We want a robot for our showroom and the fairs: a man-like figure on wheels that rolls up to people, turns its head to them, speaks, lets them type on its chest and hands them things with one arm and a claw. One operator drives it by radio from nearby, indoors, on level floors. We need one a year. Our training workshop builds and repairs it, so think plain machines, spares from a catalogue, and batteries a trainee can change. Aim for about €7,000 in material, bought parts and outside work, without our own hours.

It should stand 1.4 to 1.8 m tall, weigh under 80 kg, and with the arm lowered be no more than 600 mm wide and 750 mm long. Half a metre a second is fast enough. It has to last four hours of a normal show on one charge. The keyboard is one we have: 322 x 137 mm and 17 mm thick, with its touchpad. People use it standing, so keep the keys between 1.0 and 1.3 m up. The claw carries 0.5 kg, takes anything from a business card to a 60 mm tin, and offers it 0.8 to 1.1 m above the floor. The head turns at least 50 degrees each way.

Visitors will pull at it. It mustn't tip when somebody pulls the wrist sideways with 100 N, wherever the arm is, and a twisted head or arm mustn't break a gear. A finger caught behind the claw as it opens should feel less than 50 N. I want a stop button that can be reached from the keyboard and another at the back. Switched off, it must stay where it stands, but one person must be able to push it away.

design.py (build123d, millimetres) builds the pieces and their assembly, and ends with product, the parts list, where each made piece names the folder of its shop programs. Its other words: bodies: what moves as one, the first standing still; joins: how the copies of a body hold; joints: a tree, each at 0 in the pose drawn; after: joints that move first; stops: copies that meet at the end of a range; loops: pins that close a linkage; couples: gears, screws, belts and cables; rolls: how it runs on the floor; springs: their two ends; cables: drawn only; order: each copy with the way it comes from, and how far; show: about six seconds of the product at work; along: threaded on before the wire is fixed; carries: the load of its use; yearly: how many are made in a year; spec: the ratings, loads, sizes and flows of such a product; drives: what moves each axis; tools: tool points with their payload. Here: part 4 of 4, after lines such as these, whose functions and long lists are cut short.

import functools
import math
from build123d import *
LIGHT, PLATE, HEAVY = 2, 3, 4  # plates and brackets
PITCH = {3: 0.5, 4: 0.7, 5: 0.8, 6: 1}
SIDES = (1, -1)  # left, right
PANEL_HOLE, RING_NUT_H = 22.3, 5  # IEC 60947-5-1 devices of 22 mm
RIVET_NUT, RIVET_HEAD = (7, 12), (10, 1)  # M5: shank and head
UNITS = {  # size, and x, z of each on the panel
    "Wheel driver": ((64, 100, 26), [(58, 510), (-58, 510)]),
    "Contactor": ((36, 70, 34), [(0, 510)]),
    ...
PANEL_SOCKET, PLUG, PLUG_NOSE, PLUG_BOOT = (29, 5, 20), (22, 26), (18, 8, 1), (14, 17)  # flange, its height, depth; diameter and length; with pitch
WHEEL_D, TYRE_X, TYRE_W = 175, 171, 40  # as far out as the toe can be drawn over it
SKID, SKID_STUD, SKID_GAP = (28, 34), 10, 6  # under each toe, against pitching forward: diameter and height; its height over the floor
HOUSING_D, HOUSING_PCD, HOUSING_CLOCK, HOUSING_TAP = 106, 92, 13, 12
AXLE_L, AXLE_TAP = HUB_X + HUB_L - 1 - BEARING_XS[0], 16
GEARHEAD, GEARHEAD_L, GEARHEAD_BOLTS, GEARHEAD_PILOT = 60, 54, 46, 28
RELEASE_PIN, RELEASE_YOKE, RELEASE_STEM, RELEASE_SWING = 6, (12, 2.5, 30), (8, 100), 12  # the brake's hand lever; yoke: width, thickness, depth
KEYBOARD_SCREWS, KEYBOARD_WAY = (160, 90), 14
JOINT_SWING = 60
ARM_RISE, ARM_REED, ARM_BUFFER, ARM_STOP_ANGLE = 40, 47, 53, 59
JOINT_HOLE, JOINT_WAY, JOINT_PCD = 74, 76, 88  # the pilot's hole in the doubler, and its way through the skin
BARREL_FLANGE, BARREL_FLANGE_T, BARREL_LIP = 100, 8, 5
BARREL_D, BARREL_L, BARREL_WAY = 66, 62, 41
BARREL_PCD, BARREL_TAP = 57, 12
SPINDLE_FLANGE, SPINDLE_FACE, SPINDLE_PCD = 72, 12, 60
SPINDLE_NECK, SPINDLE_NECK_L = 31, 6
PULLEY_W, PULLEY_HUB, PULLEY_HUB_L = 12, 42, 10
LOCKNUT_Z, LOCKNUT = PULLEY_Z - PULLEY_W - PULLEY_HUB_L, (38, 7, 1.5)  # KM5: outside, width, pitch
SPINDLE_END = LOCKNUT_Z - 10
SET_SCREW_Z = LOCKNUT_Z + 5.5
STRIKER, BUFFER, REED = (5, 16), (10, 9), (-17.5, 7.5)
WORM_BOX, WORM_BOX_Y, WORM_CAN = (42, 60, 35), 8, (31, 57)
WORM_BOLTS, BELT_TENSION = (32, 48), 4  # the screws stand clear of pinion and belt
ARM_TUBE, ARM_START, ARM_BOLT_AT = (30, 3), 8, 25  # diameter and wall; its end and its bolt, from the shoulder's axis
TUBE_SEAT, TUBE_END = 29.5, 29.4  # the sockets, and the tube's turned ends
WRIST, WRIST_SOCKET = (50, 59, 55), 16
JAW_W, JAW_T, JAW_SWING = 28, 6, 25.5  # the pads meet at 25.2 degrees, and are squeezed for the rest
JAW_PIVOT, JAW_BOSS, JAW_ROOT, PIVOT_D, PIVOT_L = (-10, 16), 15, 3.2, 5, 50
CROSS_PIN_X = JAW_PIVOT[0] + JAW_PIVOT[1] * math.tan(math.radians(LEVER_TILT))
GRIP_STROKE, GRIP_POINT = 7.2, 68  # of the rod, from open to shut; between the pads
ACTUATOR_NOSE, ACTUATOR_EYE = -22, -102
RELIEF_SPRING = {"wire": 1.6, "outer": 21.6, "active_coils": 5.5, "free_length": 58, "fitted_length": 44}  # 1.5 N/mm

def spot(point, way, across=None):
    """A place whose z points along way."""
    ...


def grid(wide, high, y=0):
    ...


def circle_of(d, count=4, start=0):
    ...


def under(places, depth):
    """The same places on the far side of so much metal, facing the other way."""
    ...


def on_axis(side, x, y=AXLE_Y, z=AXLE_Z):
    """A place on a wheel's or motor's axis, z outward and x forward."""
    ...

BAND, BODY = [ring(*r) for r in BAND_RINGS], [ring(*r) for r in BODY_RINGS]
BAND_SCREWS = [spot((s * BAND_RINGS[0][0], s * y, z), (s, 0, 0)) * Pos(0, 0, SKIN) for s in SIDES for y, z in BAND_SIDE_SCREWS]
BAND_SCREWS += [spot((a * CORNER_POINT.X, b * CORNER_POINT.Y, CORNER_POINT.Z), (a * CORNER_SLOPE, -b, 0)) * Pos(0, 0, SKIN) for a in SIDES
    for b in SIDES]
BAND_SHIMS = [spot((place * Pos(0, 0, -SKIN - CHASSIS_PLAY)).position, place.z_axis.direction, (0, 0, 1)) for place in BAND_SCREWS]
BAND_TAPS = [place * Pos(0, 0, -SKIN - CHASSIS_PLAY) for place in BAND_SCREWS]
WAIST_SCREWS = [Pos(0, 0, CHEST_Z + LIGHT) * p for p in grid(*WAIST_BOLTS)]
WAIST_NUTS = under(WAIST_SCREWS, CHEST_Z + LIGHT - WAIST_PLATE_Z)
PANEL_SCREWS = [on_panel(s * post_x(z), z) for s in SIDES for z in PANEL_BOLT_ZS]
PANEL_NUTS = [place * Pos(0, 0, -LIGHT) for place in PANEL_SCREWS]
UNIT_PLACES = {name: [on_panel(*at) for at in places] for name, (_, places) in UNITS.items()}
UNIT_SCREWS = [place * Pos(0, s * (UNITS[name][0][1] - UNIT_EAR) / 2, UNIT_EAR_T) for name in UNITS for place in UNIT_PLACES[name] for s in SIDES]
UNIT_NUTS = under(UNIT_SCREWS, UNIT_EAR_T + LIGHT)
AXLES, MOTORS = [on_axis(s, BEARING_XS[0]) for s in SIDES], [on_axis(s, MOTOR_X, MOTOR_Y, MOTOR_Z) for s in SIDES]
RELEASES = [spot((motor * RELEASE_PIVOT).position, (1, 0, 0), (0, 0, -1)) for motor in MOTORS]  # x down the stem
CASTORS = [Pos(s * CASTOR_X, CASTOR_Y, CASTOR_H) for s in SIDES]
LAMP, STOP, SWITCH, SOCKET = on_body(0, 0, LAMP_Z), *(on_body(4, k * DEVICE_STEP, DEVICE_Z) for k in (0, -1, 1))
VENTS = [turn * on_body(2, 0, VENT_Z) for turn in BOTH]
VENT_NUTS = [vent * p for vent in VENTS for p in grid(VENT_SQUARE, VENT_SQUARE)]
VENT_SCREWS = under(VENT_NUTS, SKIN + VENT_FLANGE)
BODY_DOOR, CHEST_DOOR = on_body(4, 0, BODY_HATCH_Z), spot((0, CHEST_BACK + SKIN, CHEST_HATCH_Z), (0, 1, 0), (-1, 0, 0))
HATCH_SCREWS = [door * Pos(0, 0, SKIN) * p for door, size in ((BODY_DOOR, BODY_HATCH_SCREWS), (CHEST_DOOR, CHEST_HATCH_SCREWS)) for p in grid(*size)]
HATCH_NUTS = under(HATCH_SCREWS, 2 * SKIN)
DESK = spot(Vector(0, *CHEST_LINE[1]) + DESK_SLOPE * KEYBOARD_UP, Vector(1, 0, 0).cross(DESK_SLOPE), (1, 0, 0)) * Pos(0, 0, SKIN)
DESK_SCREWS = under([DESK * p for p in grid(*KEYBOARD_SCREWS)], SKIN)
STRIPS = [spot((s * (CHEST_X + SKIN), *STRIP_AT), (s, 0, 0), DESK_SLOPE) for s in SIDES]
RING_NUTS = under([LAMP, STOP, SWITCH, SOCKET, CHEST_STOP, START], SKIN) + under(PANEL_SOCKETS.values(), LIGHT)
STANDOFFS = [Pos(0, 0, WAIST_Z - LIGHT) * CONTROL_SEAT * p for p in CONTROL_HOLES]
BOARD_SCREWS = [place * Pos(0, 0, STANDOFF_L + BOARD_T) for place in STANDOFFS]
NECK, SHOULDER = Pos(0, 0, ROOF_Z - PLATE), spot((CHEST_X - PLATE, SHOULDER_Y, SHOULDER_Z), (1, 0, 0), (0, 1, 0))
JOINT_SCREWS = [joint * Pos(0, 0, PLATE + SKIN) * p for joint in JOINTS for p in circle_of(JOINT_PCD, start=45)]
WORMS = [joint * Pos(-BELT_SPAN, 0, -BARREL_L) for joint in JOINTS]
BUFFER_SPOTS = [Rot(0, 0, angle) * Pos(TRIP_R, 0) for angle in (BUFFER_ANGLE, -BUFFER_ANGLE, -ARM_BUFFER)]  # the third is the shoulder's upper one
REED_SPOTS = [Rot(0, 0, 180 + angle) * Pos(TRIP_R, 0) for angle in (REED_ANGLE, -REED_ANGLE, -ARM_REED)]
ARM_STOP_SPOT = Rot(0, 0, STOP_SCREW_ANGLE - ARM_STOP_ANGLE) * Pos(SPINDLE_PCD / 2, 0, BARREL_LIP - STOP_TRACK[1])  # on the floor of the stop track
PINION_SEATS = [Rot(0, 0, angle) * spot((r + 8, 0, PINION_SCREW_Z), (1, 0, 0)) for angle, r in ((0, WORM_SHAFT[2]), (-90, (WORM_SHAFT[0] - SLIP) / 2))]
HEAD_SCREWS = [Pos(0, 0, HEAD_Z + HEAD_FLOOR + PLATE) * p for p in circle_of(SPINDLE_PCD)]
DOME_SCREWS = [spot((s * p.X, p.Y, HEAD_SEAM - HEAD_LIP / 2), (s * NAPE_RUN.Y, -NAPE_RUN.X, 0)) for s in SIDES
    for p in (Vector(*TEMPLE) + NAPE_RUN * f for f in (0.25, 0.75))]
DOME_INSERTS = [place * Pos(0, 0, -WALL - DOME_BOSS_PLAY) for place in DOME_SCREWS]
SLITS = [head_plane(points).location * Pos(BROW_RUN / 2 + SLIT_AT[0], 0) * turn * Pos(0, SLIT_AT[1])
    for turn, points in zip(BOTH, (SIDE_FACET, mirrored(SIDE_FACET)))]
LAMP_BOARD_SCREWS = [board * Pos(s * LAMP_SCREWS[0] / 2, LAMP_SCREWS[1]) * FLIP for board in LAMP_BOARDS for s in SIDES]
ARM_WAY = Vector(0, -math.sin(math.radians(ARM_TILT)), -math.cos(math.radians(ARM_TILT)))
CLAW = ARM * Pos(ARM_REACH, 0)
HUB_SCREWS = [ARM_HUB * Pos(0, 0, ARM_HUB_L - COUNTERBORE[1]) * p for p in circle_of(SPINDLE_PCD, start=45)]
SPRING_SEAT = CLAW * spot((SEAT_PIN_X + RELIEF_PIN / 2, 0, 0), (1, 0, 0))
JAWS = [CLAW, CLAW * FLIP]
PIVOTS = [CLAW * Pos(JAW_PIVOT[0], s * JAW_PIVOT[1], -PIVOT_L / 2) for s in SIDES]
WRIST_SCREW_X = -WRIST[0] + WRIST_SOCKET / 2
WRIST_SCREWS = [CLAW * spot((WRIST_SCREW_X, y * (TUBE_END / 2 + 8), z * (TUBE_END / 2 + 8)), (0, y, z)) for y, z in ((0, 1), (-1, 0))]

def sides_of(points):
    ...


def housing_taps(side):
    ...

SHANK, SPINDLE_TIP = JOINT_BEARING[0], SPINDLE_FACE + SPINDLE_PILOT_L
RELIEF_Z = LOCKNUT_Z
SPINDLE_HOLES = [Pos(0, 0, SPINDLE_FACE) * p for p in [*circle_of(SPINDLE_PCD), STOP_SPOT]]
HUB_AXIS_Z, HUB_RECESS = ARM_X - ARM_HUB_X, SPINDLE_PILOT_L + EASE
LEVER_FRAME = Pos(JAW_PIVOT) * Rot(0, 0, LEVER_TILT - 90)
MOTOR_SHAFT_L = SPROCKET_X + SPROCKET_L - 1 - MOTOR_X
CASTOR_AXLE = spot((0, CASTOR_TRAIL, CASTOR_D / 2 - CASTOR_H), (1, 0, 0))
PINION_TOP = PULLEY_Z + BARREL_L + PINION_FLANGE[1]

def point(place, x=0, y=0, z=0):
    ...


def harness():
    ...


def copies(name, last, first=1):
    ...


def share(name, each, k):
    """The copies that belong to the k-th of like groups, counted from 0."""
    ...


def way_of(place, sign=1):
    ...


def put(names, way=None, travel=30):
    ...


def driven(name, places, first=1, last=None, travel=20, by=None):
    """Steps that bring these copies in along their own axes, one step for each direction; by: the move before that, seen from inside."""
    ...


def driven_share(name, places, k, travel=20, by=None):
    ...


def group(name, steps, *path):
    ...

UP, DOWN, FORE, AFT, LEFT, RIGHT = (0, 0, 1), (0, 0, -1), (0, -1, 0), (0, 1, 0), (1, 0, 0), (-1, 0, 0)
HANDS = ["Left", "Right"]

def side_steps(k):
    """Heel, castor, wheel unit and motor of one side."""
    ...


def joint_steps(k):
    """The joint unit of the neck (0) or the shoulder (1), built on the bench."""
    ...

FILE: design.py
def assembly_order():
    through_hatch = (0, 250, 0)
    frame = [
        put("Chassis-1"), put(copies("Rail", 2), UP), put("Battery tray-1", UP), put(copies("Post", 4), UP), put("Waist plate-1", UP),
        put("Socket plate-1", FORE), *driven("Waist nut", WAIST_NUTS, travel=8), *driven("Panel nut", PANEL_NUTS)]
    sockets = [put([*copies("Battery socket", 2), "Power socket-1", "Shell socket-1"], AFT), *driven("Ring nut", RING_NUTS, 7)]
    electronics = [
        put("Electronics panel-1"), *driven("Unit nut", UNIT_NUTS, travel=8),
        put([f"{name}-{k + 1}" for name in UNITS for k in range(len(UNIT_PLACES[name]))], AFT), *driven("Unit screw", UNIT_SCREWS)]
    band = [put(name, (Vector(a) - Vector(b)).cross(Vector(DOWN)).normalized()) for name, (a, b) in zip(BAND_RING, sides_of(BAND[0]))]
    body = [
        put("Body deck-1"), *(put(name, way) for name, way in zip(BODY_WALLS, (FORE, LEFT, AFT, RIGHT))), *band, *driven("Vent nut", VENT_NUTS, travel=8),
        *(step for hand, s in zip(HANDS, SIDES) for step in (put(f"{hand} pod-1", (s, 0, 0)), put(f"{hand} grille-1", (s, -1, 0)))),
        *driven_share("Hatch nut", HATCH_NUTS, 0, 8), put(copies("Standoff", len(STANDOFFS)), DOWN),
        put("Speaker-1", way_of(VENTS[0], -1)), put("Fan-1", way_of(VENTS[1], -1)), *driven("Vent screw", VENT_SCREWS, travel=40, by=(0, 0, -460)),
        put("Red lamp-1", way_of(LAMP)), put(["Stop button-1", "Main switch-1", "Charge socket-1"], way_of(STOP), 45),
        *driven("Ring nut", RING_NUTS, 1, 4, 40)]
    chest = [
        put("Chest back-1"), put("Neck doubler-1", DOWN), *driven_share("Hatch nut", HATCH_NUTS, 1, 8),
        *group("left wall", [put("Left chest side-1"), put("Shoulder doubler-1", RIGHT)], (30, 0, 0)), put("Right chest side-1", RIGHT),
        put("Chest front-1", FORE), put("Chest floor-1", DOWN), *driven("Chest strip", STRIPS),
        put(["Stop button-2", "Start button-1"], RIGHT, 45), *driven("Ring nut", RING_NUTS, 5, 6, 90, through_hatch),
        put("Keyboard-1", way_of(DESK)), *driven("Keyboard screw", DESK_SCREWS, travel=12)]
    claw = [
        put(["Actuator-1", "Actuator rod-1"]), put("Cross pin-1", LEFT),
        *(put(f"Jaw-{k + 1}", (jaw * LEVER_FRAME).x_axis.direction * -1) for k, jaw in enumerate(JAWS))]
    arm = [
        put("Wrist block-1"), *group("claw", claw, ARM_WAY * 120), *driven("Jaw pin", PIVOTS, travel=56),
        put("Arm tube-1", -ARM_WAY, 90), *driven("Wrist screw", WRIST_SCREWS, travel=12), put("Eye pin-1", LEFT, 40),
        put("Relief spring-1", -ARM_WAY, 280), put("Seat pin-1", LEFT, 40),  # a notched rod holds the spring down while its pin goes in
        put("Arm hub-1", -ARM_WAY, 40), put("Arm bolt-1", LEFT, 55),
        *(put(f"Jaw pad-{k + 1}", jaw.y_axis.direction * -1, 15) for k, jaw in enumerate(JAWS))]
    dome = [
        put("Head dome-1"), *driven("Dome insert", DOME_INSERTS, travel=10), put("Crest-1", (0, -1, 1)), *driven("Slit window", SLITS),
        *(put(f"Lamp board-{k + 1}", way_of(slit, -1), 20) for k, slit in enumerate(SLITS)),
        *driven("Lamp board screw", LAMP_BOARD_SCREWS, travel=12)]
    shims = [{"put": [f"Band shim-{k}"], "path": [[0, 25, 0]] * (k == 4) + [[0, 0, -45], [40 * v for v in way_of(place)]]}
             for k, place in enumerate(BAND_SHIMS, 1)]  # the fourth lies over the right foot's widest part, and goes up behind that
    return [
        *frame, *side_steps(0), *side_steps(1),
        *group("electronics", electronics, (0, 10, 0), (340, 0, 0)),
        *driven("Panel screw", PANEL_SCREWS, travel=35), *sockets,
        *group("body", body, (0, 0, 700)), *shims, *driven("Band screw", BAND_SCREWS),
        put(["Power plug-1", "Shell plug-1"], AFT, 170),
        put("Waist spacer-1", UP), put("Control board-1", UP), *driven("Board screw", BOARD_SCREWS),
        *group("chest", chest, (0, 0, 60)), *driven("Waist screw", WAIST_SCREWS, travel=345),
        {"put": ["Waist grommet-1"], "path": [[0, 0, 120], list(through_hatch)]},
        *group("neck unit", joint_steps(0), (0, 0, -80), through_hatch), *driven_share("Joint screw", JOINT_SCREWS, 0),
        *group("shoulder unit", joint_steps(1), (-70, 0, 0), through_hatch), *driven_share("Joint screw", JOINT_SCREWS, 1),
        *group("arm", arm, (30, 0, 0)), *driven("Hub screw", HUB_SCREWS, travel=60),
        put("Felt ring-1", UP), put("Head bowl-1", UP), put("Head plate-1", UP, 130), *driven("Head screw", HEAD_SCREWS),
        put("Neck grommet-1", UP, 130), put("Receiver-1", UP, 130),
        *group("dome", dome, (0, 0, 40)), *driven("Dome screw", DOME_SCREWS),
        *({"put": [name], "path": [[0, 0, 148], list(through_hatch)]} for name in copies("Battery", 2)),
        {"put": ["Battery strap-1"], "in_place": "tied"}, put(copies("Battery plug", 2), AFT, 170),
        put("Body hatch-1", way_of(BODY_DOOR)), put("Chest hatch-1", AFT), *driven("Hatch screw", HATCH_SCREWS)]


def made(name, material, finish, **more):
    return {name: {"folder": name.lower().replace(" ", "_"), "material": material, "finish": finish, **more}}


def bought(name, what, finish=None, grams=None, **more):
    return {name: {"bought": what, **({"finish": finish} if finish else {}), **({"grams": grams} if grams else {}), **more}}


def tapped(d, places, depth, pitch=None, male=False):
    """Threads from each place, so deep along its -z."""
    ends = [[[round(v, 3) for v in point(place, 0, 0, z)] for z in (0, -depth)] for place in places]
    return [{"male": male, "d": d, "pitch": pitch or PITCH[d], "from": start, "to": end} for start, end in ends]


WHITE, BLUE, FRAME_PAINT, BARE = "#ecebe4 paint", "#2b4c92 paint", "dark grey paint", "#9a8f7d paint"
DC01, S235, ALLOY = "steel DC01", "mild steel S235", "aluminium 6061-T6"
WHITE_PANELS = [
    "Band end", "Band side", "Left band corner", "Right band corner",
    "Body front", "Body back", "Body side", "Body deck", "Left pod", "Right pod", "Left grille", "Right grille", "Body hatch",
    "Chest floor", "Chest front", "Chest back", "Left chest side", "Right chest side", "Chest hatch"]
FRAME_PIECES = ["Rail", "Post", "Waist plate", "Battery tray", "Socket plate", "Left cheek", "Right cheek", "Cheek web", "Motor bracket",
                "Castor leg", "Leg plate", "Skid plate"]
WHEEL_MOTOR = ("brushless bevel-planetary gear motor 24 V 60 W, 50:1, 60 rpm, 7 Nm, with Hall sensors and spring brake 5 Nm "
               "with hand release and its monitoring micro switch 30 V 0.1 A")
WORM_MOTOR = "worm gear motor 24 V 12 W, 18 rpm, 2 Nm, 3 Nm peak, self-locking"
SLIP_PULLEY = "timing pulley HTD 5M, 20 teeth, on a slip hub with disc springs, bore 8, adjustable 0.5 to 2.5 Nm"
ACTUATOR = "linear actuator 24 V 4 W, 200 N, 4 mm/s, stroke 10, holds 100 N without power, with end switches"
CASTOR = "swivel castor 50 x 20, polyurethane, 50 kg"
WHEEL = "drive wheel 175 x 40, rubber on aluminium, bore 15 with keyway"
ANGLE_SENSOR = "hollow-shaft potentiometer 10k, bore 25"
STANDARD = {
    "CLINCH M4": ["Unit nut", "Vent nut", "Hatch nut"],
    "CLINCH M6": ["Waist nut", "Leg nut", "Castor nut", "Cheek nut", "Web nut", "Bracket nut", "Skid nut"],
    "STANDOFF M3x20": ["Standoff"], "INSERT M5x8": ["Heel insert"], "INSERT M4x8": ["Dome insert"],
    "ISO7380 M4x6": ["Hatch screw"], "ISO7380 M4x8": ["Unit screw", "Vent screw", "Keyboard screw"],
    "ISO7380 M4x10": ["Worm motor screw", "Dome screw", "Band screw"], "ISO7380 M5x10": ["Heel screw"], "ISO7380 M5x12": ["Joint screw"],
    "ISO7380 M6x12": ["Castor screw", "Web screw"], "ISO7380 M6x14": ["Housing screw"], "ISO7380 M6x16": ["End screw", "Waist screw"],
    "ISO4762 M3x8": ["Board screw"], "ISO4762 M4x6": ["Arm stop"], "ISO4762 M4x12": ["Plate screw"], "ISO4762 M4x16": ["Sensor screw"],
    "ISO4762 M4x50": ["Arm bolt"], "ISO4017 M6x45": ["Jack screw"],
    "ISO4762 M5x10": ["Stop screw"], "ISO4762 M5x16": ["Head screw", "Panel screw"], "ISO4762 M5x55": ["Hub screw"],
    "ISO4762 M6x12": ["Leg screw", "Cheek screw", "Bracket screw"], "ISO4762 M6x16": ["Motor screw"], "ISO7089 M6": ["Motor washer"],
    "ISO4026 M4x8": ["Pinion screw"], "ISO4026 M5x8": ["Wrist screw"], "ISO4026 M5x10": ["Pulley screw"],
    "ISO4035 M4": ["Buffer nut"], "ISO4035 M6": ["Reed nut"], "TAPPING 2.9x9.5": ["Lamp board screw"],
    "ISO2338 5x50": ["Jaw pin"], "ISO2338 5x16": ["Striker"], "MAGNET 6x3": ["Magnet"],
    "BEARING 6202": ["Wheel bearing outer", "Wheel bearing inner"], "BEARING 6005": ["Joint bearing outer", "Joint bearing inner"]}
DEVICE_THREAD = tapped(22, [Pos()], 12, 1.5, True)
SOCKET_THREADS = DEVICE_THREAD + tapped(PLUG_NOSE[0], [Pos(0, 0, PANEL_SOCKET[1])], PLUG_NOSE[1] + 2, PLUG_NOSE[2])
PLUG_THREAD = tapped(PLUG_NOSE[0], [Pos()], *PLUG_NOSE[1:], True)
CONNECTORS = {"Battery": "2 poles, 32 A", "Power": "2 poles, 32 A, other keying", "Shell": "16 poles, 7 A"}
PIECES = [
    *(made(name, DC01, WHITE) for name in WHITE_PANELS),
    made("Chassis", S235, FRAME_PAINT, threads=tapped(4, BAND_TAPS, PLATE)),
    *(made(name, S235, FRAME_PAINT) for name in FRAME_PIECES),
    made("Neck doubler", S235, WHITE),
    made("Shoulder doubler", S235, WHITE),
    *(made(name, "PA12", BLUE) for name in ("Left toe", "Right toe", "Left heel", "Right heel", "Head bowl", "Head dome")),
    made("Crest", "PA12", "#e6dfcf paint"),
    made("Waist spacer", "acetal (POM)", "black plastic"),
    made("Chest strip", "acrylic", "#4a3226 plastic"),
    made("Slit window", "acrylic", "#14161c plastic"),
    made("Felt ring", "felt", "black felt"),
    made("Electronics panel", "aluminium 5052-H32", "aluminium"),
    made("Head plate", "aluminium 5052-H32", "aluminium"),
    made("Drive plate", S235, "zinc steel", threads=tapped(4, under(BUFFER_SPOTS, 0), PLATE) + tapped(6, under(REED_SPOTS, 0), PLATE)),
    *(made(f"{hand} bearing housing", ALLOY, "aluminium", threads=tapped(6, housing_taps(s), HOUSING_TAP)) for hand, s in zip(HANDS, SIDES)),
    made("Axle", "steel C45", "blackened steel", threads=tapped(6, [Pos(0, 0, AXLE_L)], AXLE_TAP)),
    made("Axle spacer", ALLOY, "aluminium"),
    made("Bearing spacer", ALLOY, "aluminium"),
    made("Outer spacer", ALLOY, "aluminium"),
    made("Joint housing", ALLOY, "aluminium",
         threads=tapped(5, circle_of(JOINT_PCD, start=45), BARREL_FLANGE_T) + tapped(4, under(circle_of(BARREL_PCD), BARREL_L), BARREL_TAP)
         + tapped(4, [ARM_STOP_SPOT], BARREL_FLANGE_T)),
    made("Spindle", ALLOY, "aluminium",
         threads=tapped(5, SPINDLE_HOLES, SPINDLE_FACE - SPINDLE_NECK_L)
         + tapped(SHANK, [Pos(0, 0, RELIEF_Z)], RELIEF_Z - SPINDLE_END, LOCKNUT[2], male=True)),
    made("Joint pulley", ALLOY, "aluminium", threads=tapped(5, [spot((PULLEY_HUB / 2, 0, SET_SCREW_Z), (1, 0, 0))], (PULLEY_HUB - SHANK) / 2)),
    made("Arm hub", ALLOY, BARE, threads=tapped(4, under([Pos(ARM_BOLT_AT, 0)], 0), HUB_AXIS_Z - TUBE_SEAT / 2)),
    made("Arm tube", ALLOY, BARE),
    made("Relief spring", "spring steel", "steel"),
    made("Jaw", "aluminium 7075-T6", BARE),
    made("Wrist block", ALLOY, BARE,
         threads=tapped(5, [spot((WRIST_SCREW_X, 0, WRIST[2] / 2), UP)], (WRIST[2] - TUBE_SEAT) / 2)
         + tapped(5, [spot((WRIST_SCREW_X, -WRIST[1] / 2, 0), FORE)], (WRIST[1] - TUBE_SEAT) / 2)),
    made("Control board", "FR4", "green plastic"),
    made("Lamp board", "FR4", "green plastic"),
    *(bought(name, what) for what, names in STANDARD.items() for name in names),
    bought("Wheel motor", WHEEL_MOTOR, "black paint", 2000, threads=tapped(6, grid(GEARHEAD_BOLTS, GEARHEAD_BOLTS), 12)),
    bought("Wheel motor shaft", WHEEL_MOTOR, "steel", 120, threads=tapped(6, [Pos(0, 0, MOTOR_SHAFT_L)], AXLE_TAP)),
    bought("Brake lever", WHEEL_MOTOR, "red paint", 55),
    bought("Release switch", WHEEL_MOTOR, "black plastic", 6),

    bought("Skid", "polyamide glide foot 28 x 34 with M6 stud, 150 kg", "black plastic", 24, material="PA6",
           threads=tapped(6, [Pos(0, 0, SKID_STUD)], SKID_STUD, male=True)),
    bought("Circlip", "internal circlip DIN 472 35 x 1.5", "blackened steel", 3, material="spring steel", flexible=True),
    bought("Toe screw", "ISO7380 M6x16", "zinc steel"),
    bought("Sprocket", "sprocket 06B-1, 13 teeth, bore 16 with keyway", "blackened steel", 100, material="steel C45"),
    bought("Chain", "roller chain 06B-1, 80 links, with joining link", "blackened steel", 315),
    bought("Key", "parallel key DIN 6885 A 5x5x18", "steel", 3, material="steel C45"),
    bought("End washer", "shaft end washer 6.6 x 24 x 2", "zinc steel", 7),
    bought("Band shim", "pack of slotted shims 14 x 20 for M4", "zinc steel", 5),
    bought("Toe sleeve", "steel spacer 6.4 x 10 x 3", "zinc steel", 1),
    bought("Panel nut", "blind rivet nut M5, flat head", "zinc steel", 2, threads=tapped(5, [Pos()], RIVET_NUT[1] + RIVET_HEAD[1])),
    bought("Cross pin", "hardened dowel pin ISO 8734 4 m6 x 28", "steel", 2, material="bearing steel 100Cr6"),
    *(bought(name, "hardened dowel pin ISO 8734 4 m6 x 30", "steel", 3, material="bearing steel 100Cr6") for name in ("Eye pin", "Seat pin")),
    bought("Waist grommet", "split grommet for a hole of 36, cables 8, 6 and 4", "black rubber", 7, material="rubber EPDM"),
    bought("Neck grommet", "split grommet for a hole of 14, cables 4, 4 and 3", "black rubber", 1, material="rubber EPDM"),
    bought("Toe washer", "large washer ISO 7093 M6", "zinc steel", 3),
    bought("Wheel hub", WHEEL, "aluminium", 450, material="aluminium A356"),
    bought("Tyre", WHEEL, "#3c3835 rubber", 345, material="rubber"),
    bought("Castor plate", CASTOR, "zinc steel", 100),
    bought("Castor fork", CASTOR, "zinc steel", 60),
    bought("Castor wheel", CASTOR, "dark grey plastic", 45),
    bought("Worm motor", WORM_MOTOR, "zinc steel", 350, threads=tapped(4, under(grid(*WORM_BOLTS, WORM_BOX_Y), 0), 8)),
    bought("Worm motor shaft", WORM_MOTOR, "steel", 16),
    bought("Slip hub", SLIP_PULLEY, "blackened steel", 85, material="steel C45", threads=tapped(4, PINION_SEATS, 8)),
    bought("Pinion", SLIP_PULLEY, "aluminium", 20, material="aluminium 7075-T6"),
    bought("Belt", "timing belt HTD 375-5M-9", "black rubber", 12, material="rubber CR"),
    bought("Angle sensor", ANGLE_SENSOR, "black plastic", 20),
    bought("Angle sensor hub", ANGLE_SENSOR, "aluminium", 11),
    bought("Locknut", "locknut KM5 M25x1.5, self-locking", "steel", 25, threads=tapped(SHANK, [Pos()], LOCKNUT[1], LOCKNUT[2])),
    bought("Buffer", "rubber buffer 10 x 9 with M4 stud", "black rubber", 2, threads=tapped(4, [Pos()], 6, male=True)),
    bought("Reed switch", "reed limit switch M6 x 25, 30 V 0.1 A", "brass", 5, threads=tapped(6, [Pos(0, 0, REED[1])], REED[1] - REED[0], male=True)),
    bought("Actuator", ACTUATOR, "black plastic", 70),
    bought("Actuator rod", ACTUATOR, "steel", 10),
    bought("Jaw pad", "self-adhesive rubber pad 33 x 26 x 2", "#7b7464 rubber", 2, material="rubber NBR"),
    bought("Battery", "sealed lead-acid battery 12 V 18 Ah, with carrying handle, pole boots and 30 A terminal fuse", "dark grey plastic", 5400),
    *(bought(f"{name} socket", f"keyed panel socket 22 mm, {rating}", "black plastic", 20, threads=SOCKET_THREADS) for name, rating in CONNECTORS.items()),
    *(bought(f"{name} plug", f"keyed angled plug, {rating}", "black plastic", 20, threads=PLUG_THREAD) for name, rating in CONNECTORS.items()),
    bought("Battery strap", "lashing strap 25 mm with cam buckle", "black fabric", 60, material="fabric"),
    bought("Wheel driver", "brushless motor driver 24 V 10 A with adjustable current limit and ramp, brake output and enable input", "black paint", 180),
    bought("Contactor", "contactor 24 V DC 40 A with two auxiliary contacts", "black plastic", 110),
    bought("Fuse block", "blade fuse block 32 V, logic and motor bus, with negative bar", "black plastic", 130),
    bought("Main fuse", "two-way fuse holder with 30 A and 5 A fuses", "red plastic", 55),
    bought("Converter", "DC converter 24 V to 12 V 3 A", "aluminium", 70),
    bought("Terminal strip", "plug-in terminal strip, 24 poles", "green plastic", 50),
    bought("Speech unit", "speech player with amplifier 12 V 5 W", "blue plastic", 60),
    bought("Shunt regulator", "shunt regulator for 24 V drives, clamps at 30 V, 10 A, with its brake resistor", "aluminium", 240),
    bought("Receiver", "radio receiver 2.4 GHz 5 V", "black plastic", 15),
    bought("Speaker", "loudspeaker 80 mm 8 ohm 5 W", "black plastic", 180),
    bought("Fan", "fan 80 mm 12 V 1.5 W", "black plastic", 80),
    bought("Keyboard", "keyboard with touchpad, PS/2, 5 V", "#2e2e2e plastic", 420, threads=tapped(4, under(grid(*KEYBOARD_SCREWS), 0), 8)),
    bought("Red lamp", "LED indicator lamp 22 mm 24 V 0.4 W", "#8e1c1f plastic", 18, threads=DEVICE_THREAD),
    bought("Stop button", "latching emergency stop button 22 mm, 2 NC, 24 V 3 A", "red plastic", 45, threads=DEVICE_THREAD),
    bought("Start button", "push button 22 mm, 1 NO, 24 V 3 A", "green plastic", 30, threads=DEVICE_THREAD),
    bought("Main switch", "rotary main switch 22 mm with key lug, 24 V DC 32 A", "black plastic", 45, threads=DEVICE_THREAD),
    bought("Charge socket", "charge socket 22 mm, 3 poles, 24 V 5 A", "black plastic", 25, threads=DEVICE_THREAD),
    bought("Ring nut", "panel nut M22x1.5", "black plastic", 2, threads=tapped(22, [Pos(0, 0, RING_NUT_H)], RING_NUT_H, 1.5))]

BAND_RING = ["Band end-1", "Left band corner-1", "Band side-1", "Right band corner-2",
             "Band end-2", "Left band corner-2", "Band side-2", "Right band corner-1"]
BODY_WALLS = ["Body front-1", "Body side-1", "Body back-1", "Body side-2"]
CHEST_WALLS = ["Chest front-1", "Left chest side-1", "Chest back-1", "Right chest side-1"]
WELDS = [  # TIG seams, ground flush before painting
    *(("Chassis-1", name) for name in copies("Post", 4) + copies("Rail", 2)),
    *(("Waist plate-1", name) for name in copies("Post", 4)),
    *(("Battery tray-1", name) for name in copies("Rail", 2)),
    ("Socket plate-1", "Post-1"), ("Socket plate-1", "Post-4"),
    *((f"Castor leg-{k + 1}", name) for k in (0, 1) for name in share("Leg plate", 2, k)),
    *((f"{hand} cheek-1", f"{name}-{k + 1}") for k, hand in enumerate(HANDS) for name in ("Cheek web", "Skid plate")),
    *zip(BAND_RING[::2], BODY_WALLS),  # stitched from inside
    *sides_of(BAND_RING), *sides_of(BODY_WALLS), *sides_of(CHEST_WALLS),
    *(("Body deck-1", name) for name in BODY_WALLS),
    *(("Chest floor-1", name) for name in CHEST_WALLS),
    *(pair for k, hand in enumerate(HANDS) for pair in sides_of([f"Body side-{k + 1}", f"{hand} pod-1", f"{hand} grille-1"])),
    ("Chest front-1", "Chest back-1"), ("Neck doubler-1", "Chest back-1"), ("Shoulder doubler-1", "Left chest side-1")]
GLUED = [
    ("Chest strip-1", "Left chest side-1"), ("Chest strip-2", "Right chest side-1"), ("Felt ring-1", "Chest back-1"),
    ("Crest-1", "Head dome-1"), ("Receiver-1", "Head plate-1"), *((f"Jaw pad-{n}", f"Jaw-{n}") for n in (1, 2)),
    *((f"Slit window-{n}", "Head dome-1") for n in (1, 2)), *((f"Magnet-{n}", f"Joint pulley-{n}") for n in (1, 2))]


def pressed_pairs(k):
    """What is pressed into the k-th of the pieces that come in twos."""
    hand, n = HANDS[k], k + 1
    return {
        f"{hand} heel-1": share("Heel insert", 4, k),
        f"Leg plate-{2 * k + 1}": share("Castor nut", 4, k),
        f"Leg plate-{2 * k + 2}": share("Leg nut", 4, k),
        f"Cheek web-{n}": share("Web nut", 3, k),
        f"Skid plate-{n}": [f"Skid nut-{n}"],
        f"{hand} cheek-1": share("Cheek nut", 2, 2 * k),
        f"{hand} cheek-2": share("Cheek nut", 2, 2 * k + 1),
        f"Motor bracket-{n}": share("Bracket nut", 3, k),
        f"Body side-{n}": share("Vent nut", 4, k),
        f"Axle-{n}": share("Wheel bearing inner", 2, k),
        f"Spindle-{n}": share("Joint bearing inner", 2, k),
        f"Joint pulley-{n}": [f"Striker-{n}"]}


PRESSED = {
    "Waist plate-1": copies("Waist nut", 4), "Electronics panel-1": copies("Unit nut", len(UNIT_NUTS)),
    "Body deck-1": copies("Standoff", len(STANDOFFS)), "Body back-1": share("Hatch nut", 4, 0), "Chest back-1": share("Hatch nut", 4, 1),
    "Head dome-1": copies("Dome insert", 4), "Wrist block-1": copies("Jaw pin", 2), "Arm tube-1": ["Seat pin-1"],
    "Actuator-1": ["Eye pin-1"], **pressed_pairs(0), **pressed_pairs(1)}
SIDE_NAMES, JOINT_NAMES, JAW_NAMES = ["left", "right"], ["head", "arm"], ["upper jaw", "lower jaw"]


def side_bodies(k):
    side, n = SIDE_NAMES[k], k + 1
    on_axle, on_motor = ([f"{name}-{2 * k + j}" for name in ("Sprocket", "End washer", "End screw")] for j in (1, 2))
    return {
        f"{side} wheel": [f"Axle-{n}", f"Wheel hub-{n}", f"Tyre-{n}", *on_axle, *share("Key", 3, k)[:2], *share("Axle spacer", 2, k),
                          *share("Wheel bearing inner", 2, k)],
        f"{side} motor": [f"Wheel motor shaft-{n}", f"Key-{3 * n}", *on_motor],
        f"{side} brake release": [f"Brake lever-{n}"],
        f"{side} castor": [f"Castor fork-{n}"],
        f"{side} castor wheel": [f"Castor wheel-{n}"]}


def rotor(k):
    names = ("Spindle", "Stop screw", "Bearing spacer", "Angle sensor hub", "Joint pulley", "Striker", "Magnet", "Pulley screw", "Locknut")
    return [f"{name}-{k + 1}" for name in names] + share("Joint bearing inner", 2, k)


def hinge(name, on, place, sign=1, **more):
    return {"name": name, "type": "hinge", "on": on, "moves": name, "at": list(place.position), "axis": way_of(place, sign), **more}


def side_joints(k):
    side = SIDE_NAMES[k]
    return [hinge(f"{side} wheel", "frame", on_axis(SIDES[k], TYRE_X + TYRE_W / 2), SIDES[k]),
            hinge(f"{side} motor", "frame", MOTORS[k], SIDES[k]),
            hinge(f"{side} brake release", "frame", RELEASES[k], -1, range=[0, RELEASE_SWING], holds_by=[f"Wheel motor-{k + 1}", f"Brake lever-{k + 1}"]),
            hinge(f"{side} castor", "frame", CASTORS[k]),
            hinge(f"{side} castor wheel", f"{side} castor", CASTORS[k] * CASTOR_AXLE)]


def drive(joint, motor, rated, peak, speed, brake=True):
    return {"joint": joint, "by": motor, "rated": rated, "peak": peak, "speed": speed, "brake": brake}


product = {
    "name": "Wheeled show robot with keyboard chest and claw",
    "yearly": 1,
    "pieces": {name: piece for entry in PIECES for name, piece in entry.items()},
    "bodies": {
        "frame": ["Chassis-1"], **side_bodies(0), **side_bodies(1),
        "head": [*rotor(0), "Head bowl-1", "Head plate-1", "Neck grommet-1", "Head dome-1", "Crest-1", "Receiver-1",
                 *copies("Head screw", 4), *copies("Dome insert", 4), *copies("Dome screw", 4),
                 *copies("Slit window", 2), *copies("Lamp board", 2), *copies("Lamp board screw", 4)],
        "arm": [*rotor(1), "Arm hub-1", "Arm tube-1", "Arm bolt-1", "Wrist block-1", "Seat pin-1", "Relief spring-1",
                *copies("Hub screw", 4), *copies("Wrist screw", 2), *copies("Jaw pin", 2)],
        **{f"{name} motor": [f"Worm motor shaft-{k + 1}", f"Slip hub-{k + 1}", *share("Pinion screw", 2, k)] for k, name in enumerate(JOINT_NAMES)},
        **{f"{name} clutch": [f"Pinion-{k + 1}"] for k, name in enumerate(JOINT_NAMES)},
        "actuator": ["Actuator-1", "Eye pin-1"],
        "grip": ["Actuator rod-1", "Cross pin-1"], "upper jaw": ["Jaw-1", "Jaw pad-1"], "lower jaw": ["Jaw-2", "Jaw pad-2"]},
    # Every screw of the wheel units, castors, motors, joint units, waist, head plate and arm goes in with medium thread locker.
    "joins": [
        *([a, b, "weld"] for a, b in WELDS),
        *([name, holder, "press"] for holder, names in PRESSED.items() for name in names),
        *([name, f"Post-{post}", "crimp"] for k, post in enumerate((2, 3)) for name in share("Panel nut", 2, k)),
        ["Waist grommet-1", "Chest floor-1", "snap"], ["Neck grommet-1", "Head plate-1", "snap"],
        *([f"Circlip-{k + 1}", f"{hand} bearing housing-1", "snap"] for k, hand in enumerate(HANDS)),
        *([a, b, "glue"] for a, b in GLUED),
        *(["Battery strap-1", name, "tie"] for name in ("Battery tray-1", "Battery-1", "Battery-2"))],
    "joints": [
        *side_joints(0), *side_joints(1),
        hinge("head", "frame", NECK, range=[-JOINT_SWING, JOINT_SWING]), hinge("head motor", "frame", WORMS[0]),
        hinge("arm", "frame", SHOULDER, -1, range=[-JOINT_SWING, ARM_RISE]), hinge("arm motor", "frame", WORMS[1], -1),
        *(hinge(f"{name} clutch", f"{name} motor", WORMS[k] * Pos(0, 0, PINION_TOP), holds_by=[f"Slip hub-{k + 1}", f"Pinion-{k + 1}"])
          for k, name in enumerate(JOINT_NAMES)),
        {"name": "grip relief", "type": "slide", "on": "arm", "moves": "actuator", "at": list(point(CLAW, ACTUATOR_EYE)), "axis": list(-ARM_WAY),
         "range": [0, GRIP_STROKE]},
        {"name": "grip", "type": "slide", "on": "actuator", "moves": "grip", "at": list(point(CLAW, ACTUATOR_NOSE)), "axis": list(-ARM_WAY),
         "range": [0, GRIP_STROKE], "after": {"grip relief": 0}},  # with nothing behind a jaw, the spring keeps the actuator on its front stop
        *(hinge(name, "arm", jaw * Pos(JAW_PIVOT), -1, range=[0, JAW_SWING]) for name, jaw in zip(JAW_NAMES, JAWS))],
    "stops": [{"joint": "grip relief", "at": end, "between": ["Eye pin-1", "Arm tube-1"]} for end in (0, GRIP_STROKE)],
    "springs": [{"copy": "Relief spring-1", "from": ["arm", list(point(SPRING_SEAT))],
                 "to": ["actuator", list(point(SPRING_SEAT, 0, 0, RELIEF_SPRING["fitted_length"]))]}],
    "loops": [
        {"between": ["grip", name], "type": "slot", "at": list(point(CLAW, CROSS_PIN_X)), "axis": list(LEFT),
         "along": list((jaw * LEVER_FRAME).x_axis.direction)} for name, jaw in zip(JAW_NAMES, JAWS)],
    "couples": [
        *({"follows": f"{side} motor", "drive": f"{side} wheel", "between": [f"Sprocket-{2 * k + 2}", f"Sprocket-{2 * k + 1}"],
           "belt": f"Chain-{k + 1}", "ratio": 1} for k, side in enumerate(SIDE_NAMES)),
        *({"follows": f"{name} motor", "drive": name, "between": [f"Pinion-{k + 1}", f"Joint pulley-{k + 1}"],
           "belt": f"Belt-{k + 1}"} for k, name in enumerate(JOINT_NAMES))],
    "rolls": {"along": list(FORE), "wheels": [
        ["left wheel", "Tyre-1"], ["left castor wheel", "Castor wheel-1"], ["right wheel", "Tyre-2"], ["right castor wheel", "Castor wheel-2"]]},
    "drives": [
        # The wheel motors could give 7 Nm at 60 rpm. They are limited to 4 Nm, and to 0.5 m/s forward and 0.25 m/s backward
        drive("left wheel", ["Wheel motor-1", "Wheel motor shaft-1"], rated=4, peak=4, speed=327),
        drive("right wheel", ["Wheel motor-2", "Wheel motor shaft-2"], rated=4, peak=4, speed=327),
        drive("head", ["Worm motor-1", "Worm motor shaft-1"], rated=1.5, peak=2, speed=36),  # its slip hub is set to 0.7 Nm
        # Its slip hub is set to the motor's rated 2 Nm, and breaks away at 2.4: under the worm's peak of 3, and 1.6 times what arm and payload ask
        drive("arm", ["Worm motor-2", "Worm motor shaft-2"], rated=5.7, peak=6, speed=36),
        # It shuts until the current limit is reached, with 20 N on each pad, and opens to the outer end switch with the relief spring's force at most.
        # Without power 10 N stay on each pad, which hold 14 N by their friction
        drive("grip", ["Actuator-1", "Actuator rod-1"], rated=200, peak=230, speed=4, brake=False)],
    "tools": [{"on": "Wrist block-1", "at": list(point(CLAW, GRIP_POINT)), "payload_kg": 0.5}],
    # Battery rail, 24 V: two 12 V 18 Ah in series, by 4 mm2 through the 30 A main fuse and the main switch to the fuse block's logic bus.
    #   One 4 mm2 core runs from the power plug to the switch, and a second one back.
    #   Each battery gets its fused lead and plug on the bench. All that the body's shell carries ends in two plugs beside these, at the hatch.
    #   From there 3 A go to the converter and 3 A to the control board. The negative bar is bonded to the frame.
    #   The charge socket has its own 5 A fuse ahead of the switch; its third pole tells the control board that a charger is in.
    # Motor rail, 24 V, 8 A at the peak: from the contactor to the fuse block's motor bus; fused 10 A to each wheel driver, 5 A to the control board
    #   and 1 A to the red lamp, which so shows that the drives are live.
    #   The shunt regulator hangs on that bus, behind the contactor, fused 15 A. It holds the rail to 30 V when the wheel motors generate:
    #   in a stop (9 J), and when the robot is pushed faster than 0.8 m/s, from where it so brakes.
    # 12 V, 3 A: the converter, for fan and speech unit. The speech unit drives the speaker.
    # 5 V, 1 A: on the control board, for controller, keyboard, receiver, potentiometers and head lamps.
    # Wheel motors (limited to 2.2 A), with their Hall sensors and brakes: one wheel driver each, by a hybrid cable.
    #   Speed and direction come from the control board through the terminal strip. The brakes' levers hang under the band, between the toes:
    #   with both pulled forward the robot is pushed with about 50 N.
    # Enable line of both wheel drivers, closed in series on the terminal strip: the second contacts of both stop buttons (in case the contactor
    #   has welded), the contactor's second auxiliary contact, and both release switches, each by its own lead.
    #   So nothing drives after any stop, while either brake's lever is pulled, or with one of these leads broken.
    # Head motor and arm motor (limited to 0.8 A) and grip actuator (0.2 A): one bridge each on the control board.
    # Potentiometers and reed switches: the control board's analogue inputs, one cable each.
    # Stop circuit: +24 V, the stop button on the back, the one on the chest, the start button with the contactor's first auxiliary contact across it,
    #   the coil, and the control board's low-side switch. A stop drops all motors and lets the brakes close, while the logic stays on.
    #   The contactor holds only itself, so after any stop it stays out until the start button is pressed.
    #   The board reads the motor rail: when that falls it clears all commands, and it frees the coil again only with the sticks at rest.
    #   It also drops the contactor when the radio is lost, the charger is in or the batteries are low.
    # Hours on a charge: 170 W is every motor at its own rating at once, without the limits. In a show, logic, lamps, fan, speech and contactor take 17 W; driving on
    #   a level floor half of the time, 23 W; head, arm and claw a quarter of the time, 7 W. Four hours at 50 W are 200 Wh, of the 300 Wh that
    #   the batteries give at 2 A down to the cut-off.
    "cables": harness(),
    "order": assembly_order(),
    "show": [
        {"move": {"roll": 240, "head": -25}, "seconds": 1.5},
        {"light": True, "move": {"head": 45, "arm": 40}, "seconds": 1.5},
        {"move": {"grip": GRIP_STROKE, "grip relief": 0}, "seconds": 1.8},
        {"move": {"arm": -30, "head": -35}, "seconds": 2.2},
        {"move": {"arm": 0, "head": 0, "grip": 0, "grip relief": 0, "roll": 0}, "seconds": 1.8}],
    "carries": [{"on": ["Jaw-2"], "newtons": 5}],
    "spec": {
        "grams": 68000,
        "size": [504, 653, 1596], "volts": 24, "watts": 170, "mean_watts": 50, "run_hours": 4,  # the hours at the mean draw
        "work": [{"drive": "grip", "by": "motor", "out": "upper jaw", "travel": 25, "newtons": 1400, "rated": 200}],  # nearly six times the payload by friction
        "loads": [*({"joint": f"{side} wheel", "newton_metres": 14} for side in SIDE_NAMES),  # what the motor gives without its current limit
                  {"joint": "arm", "newton_metres": 7.2}, {"joint": "head", "newton_metres": 2.5},  # where the slip hubs break away
                  {"on": "Wrist block-1", "newtons": 100, "way": list(LEFT)}]},  # a visitor's pull
}
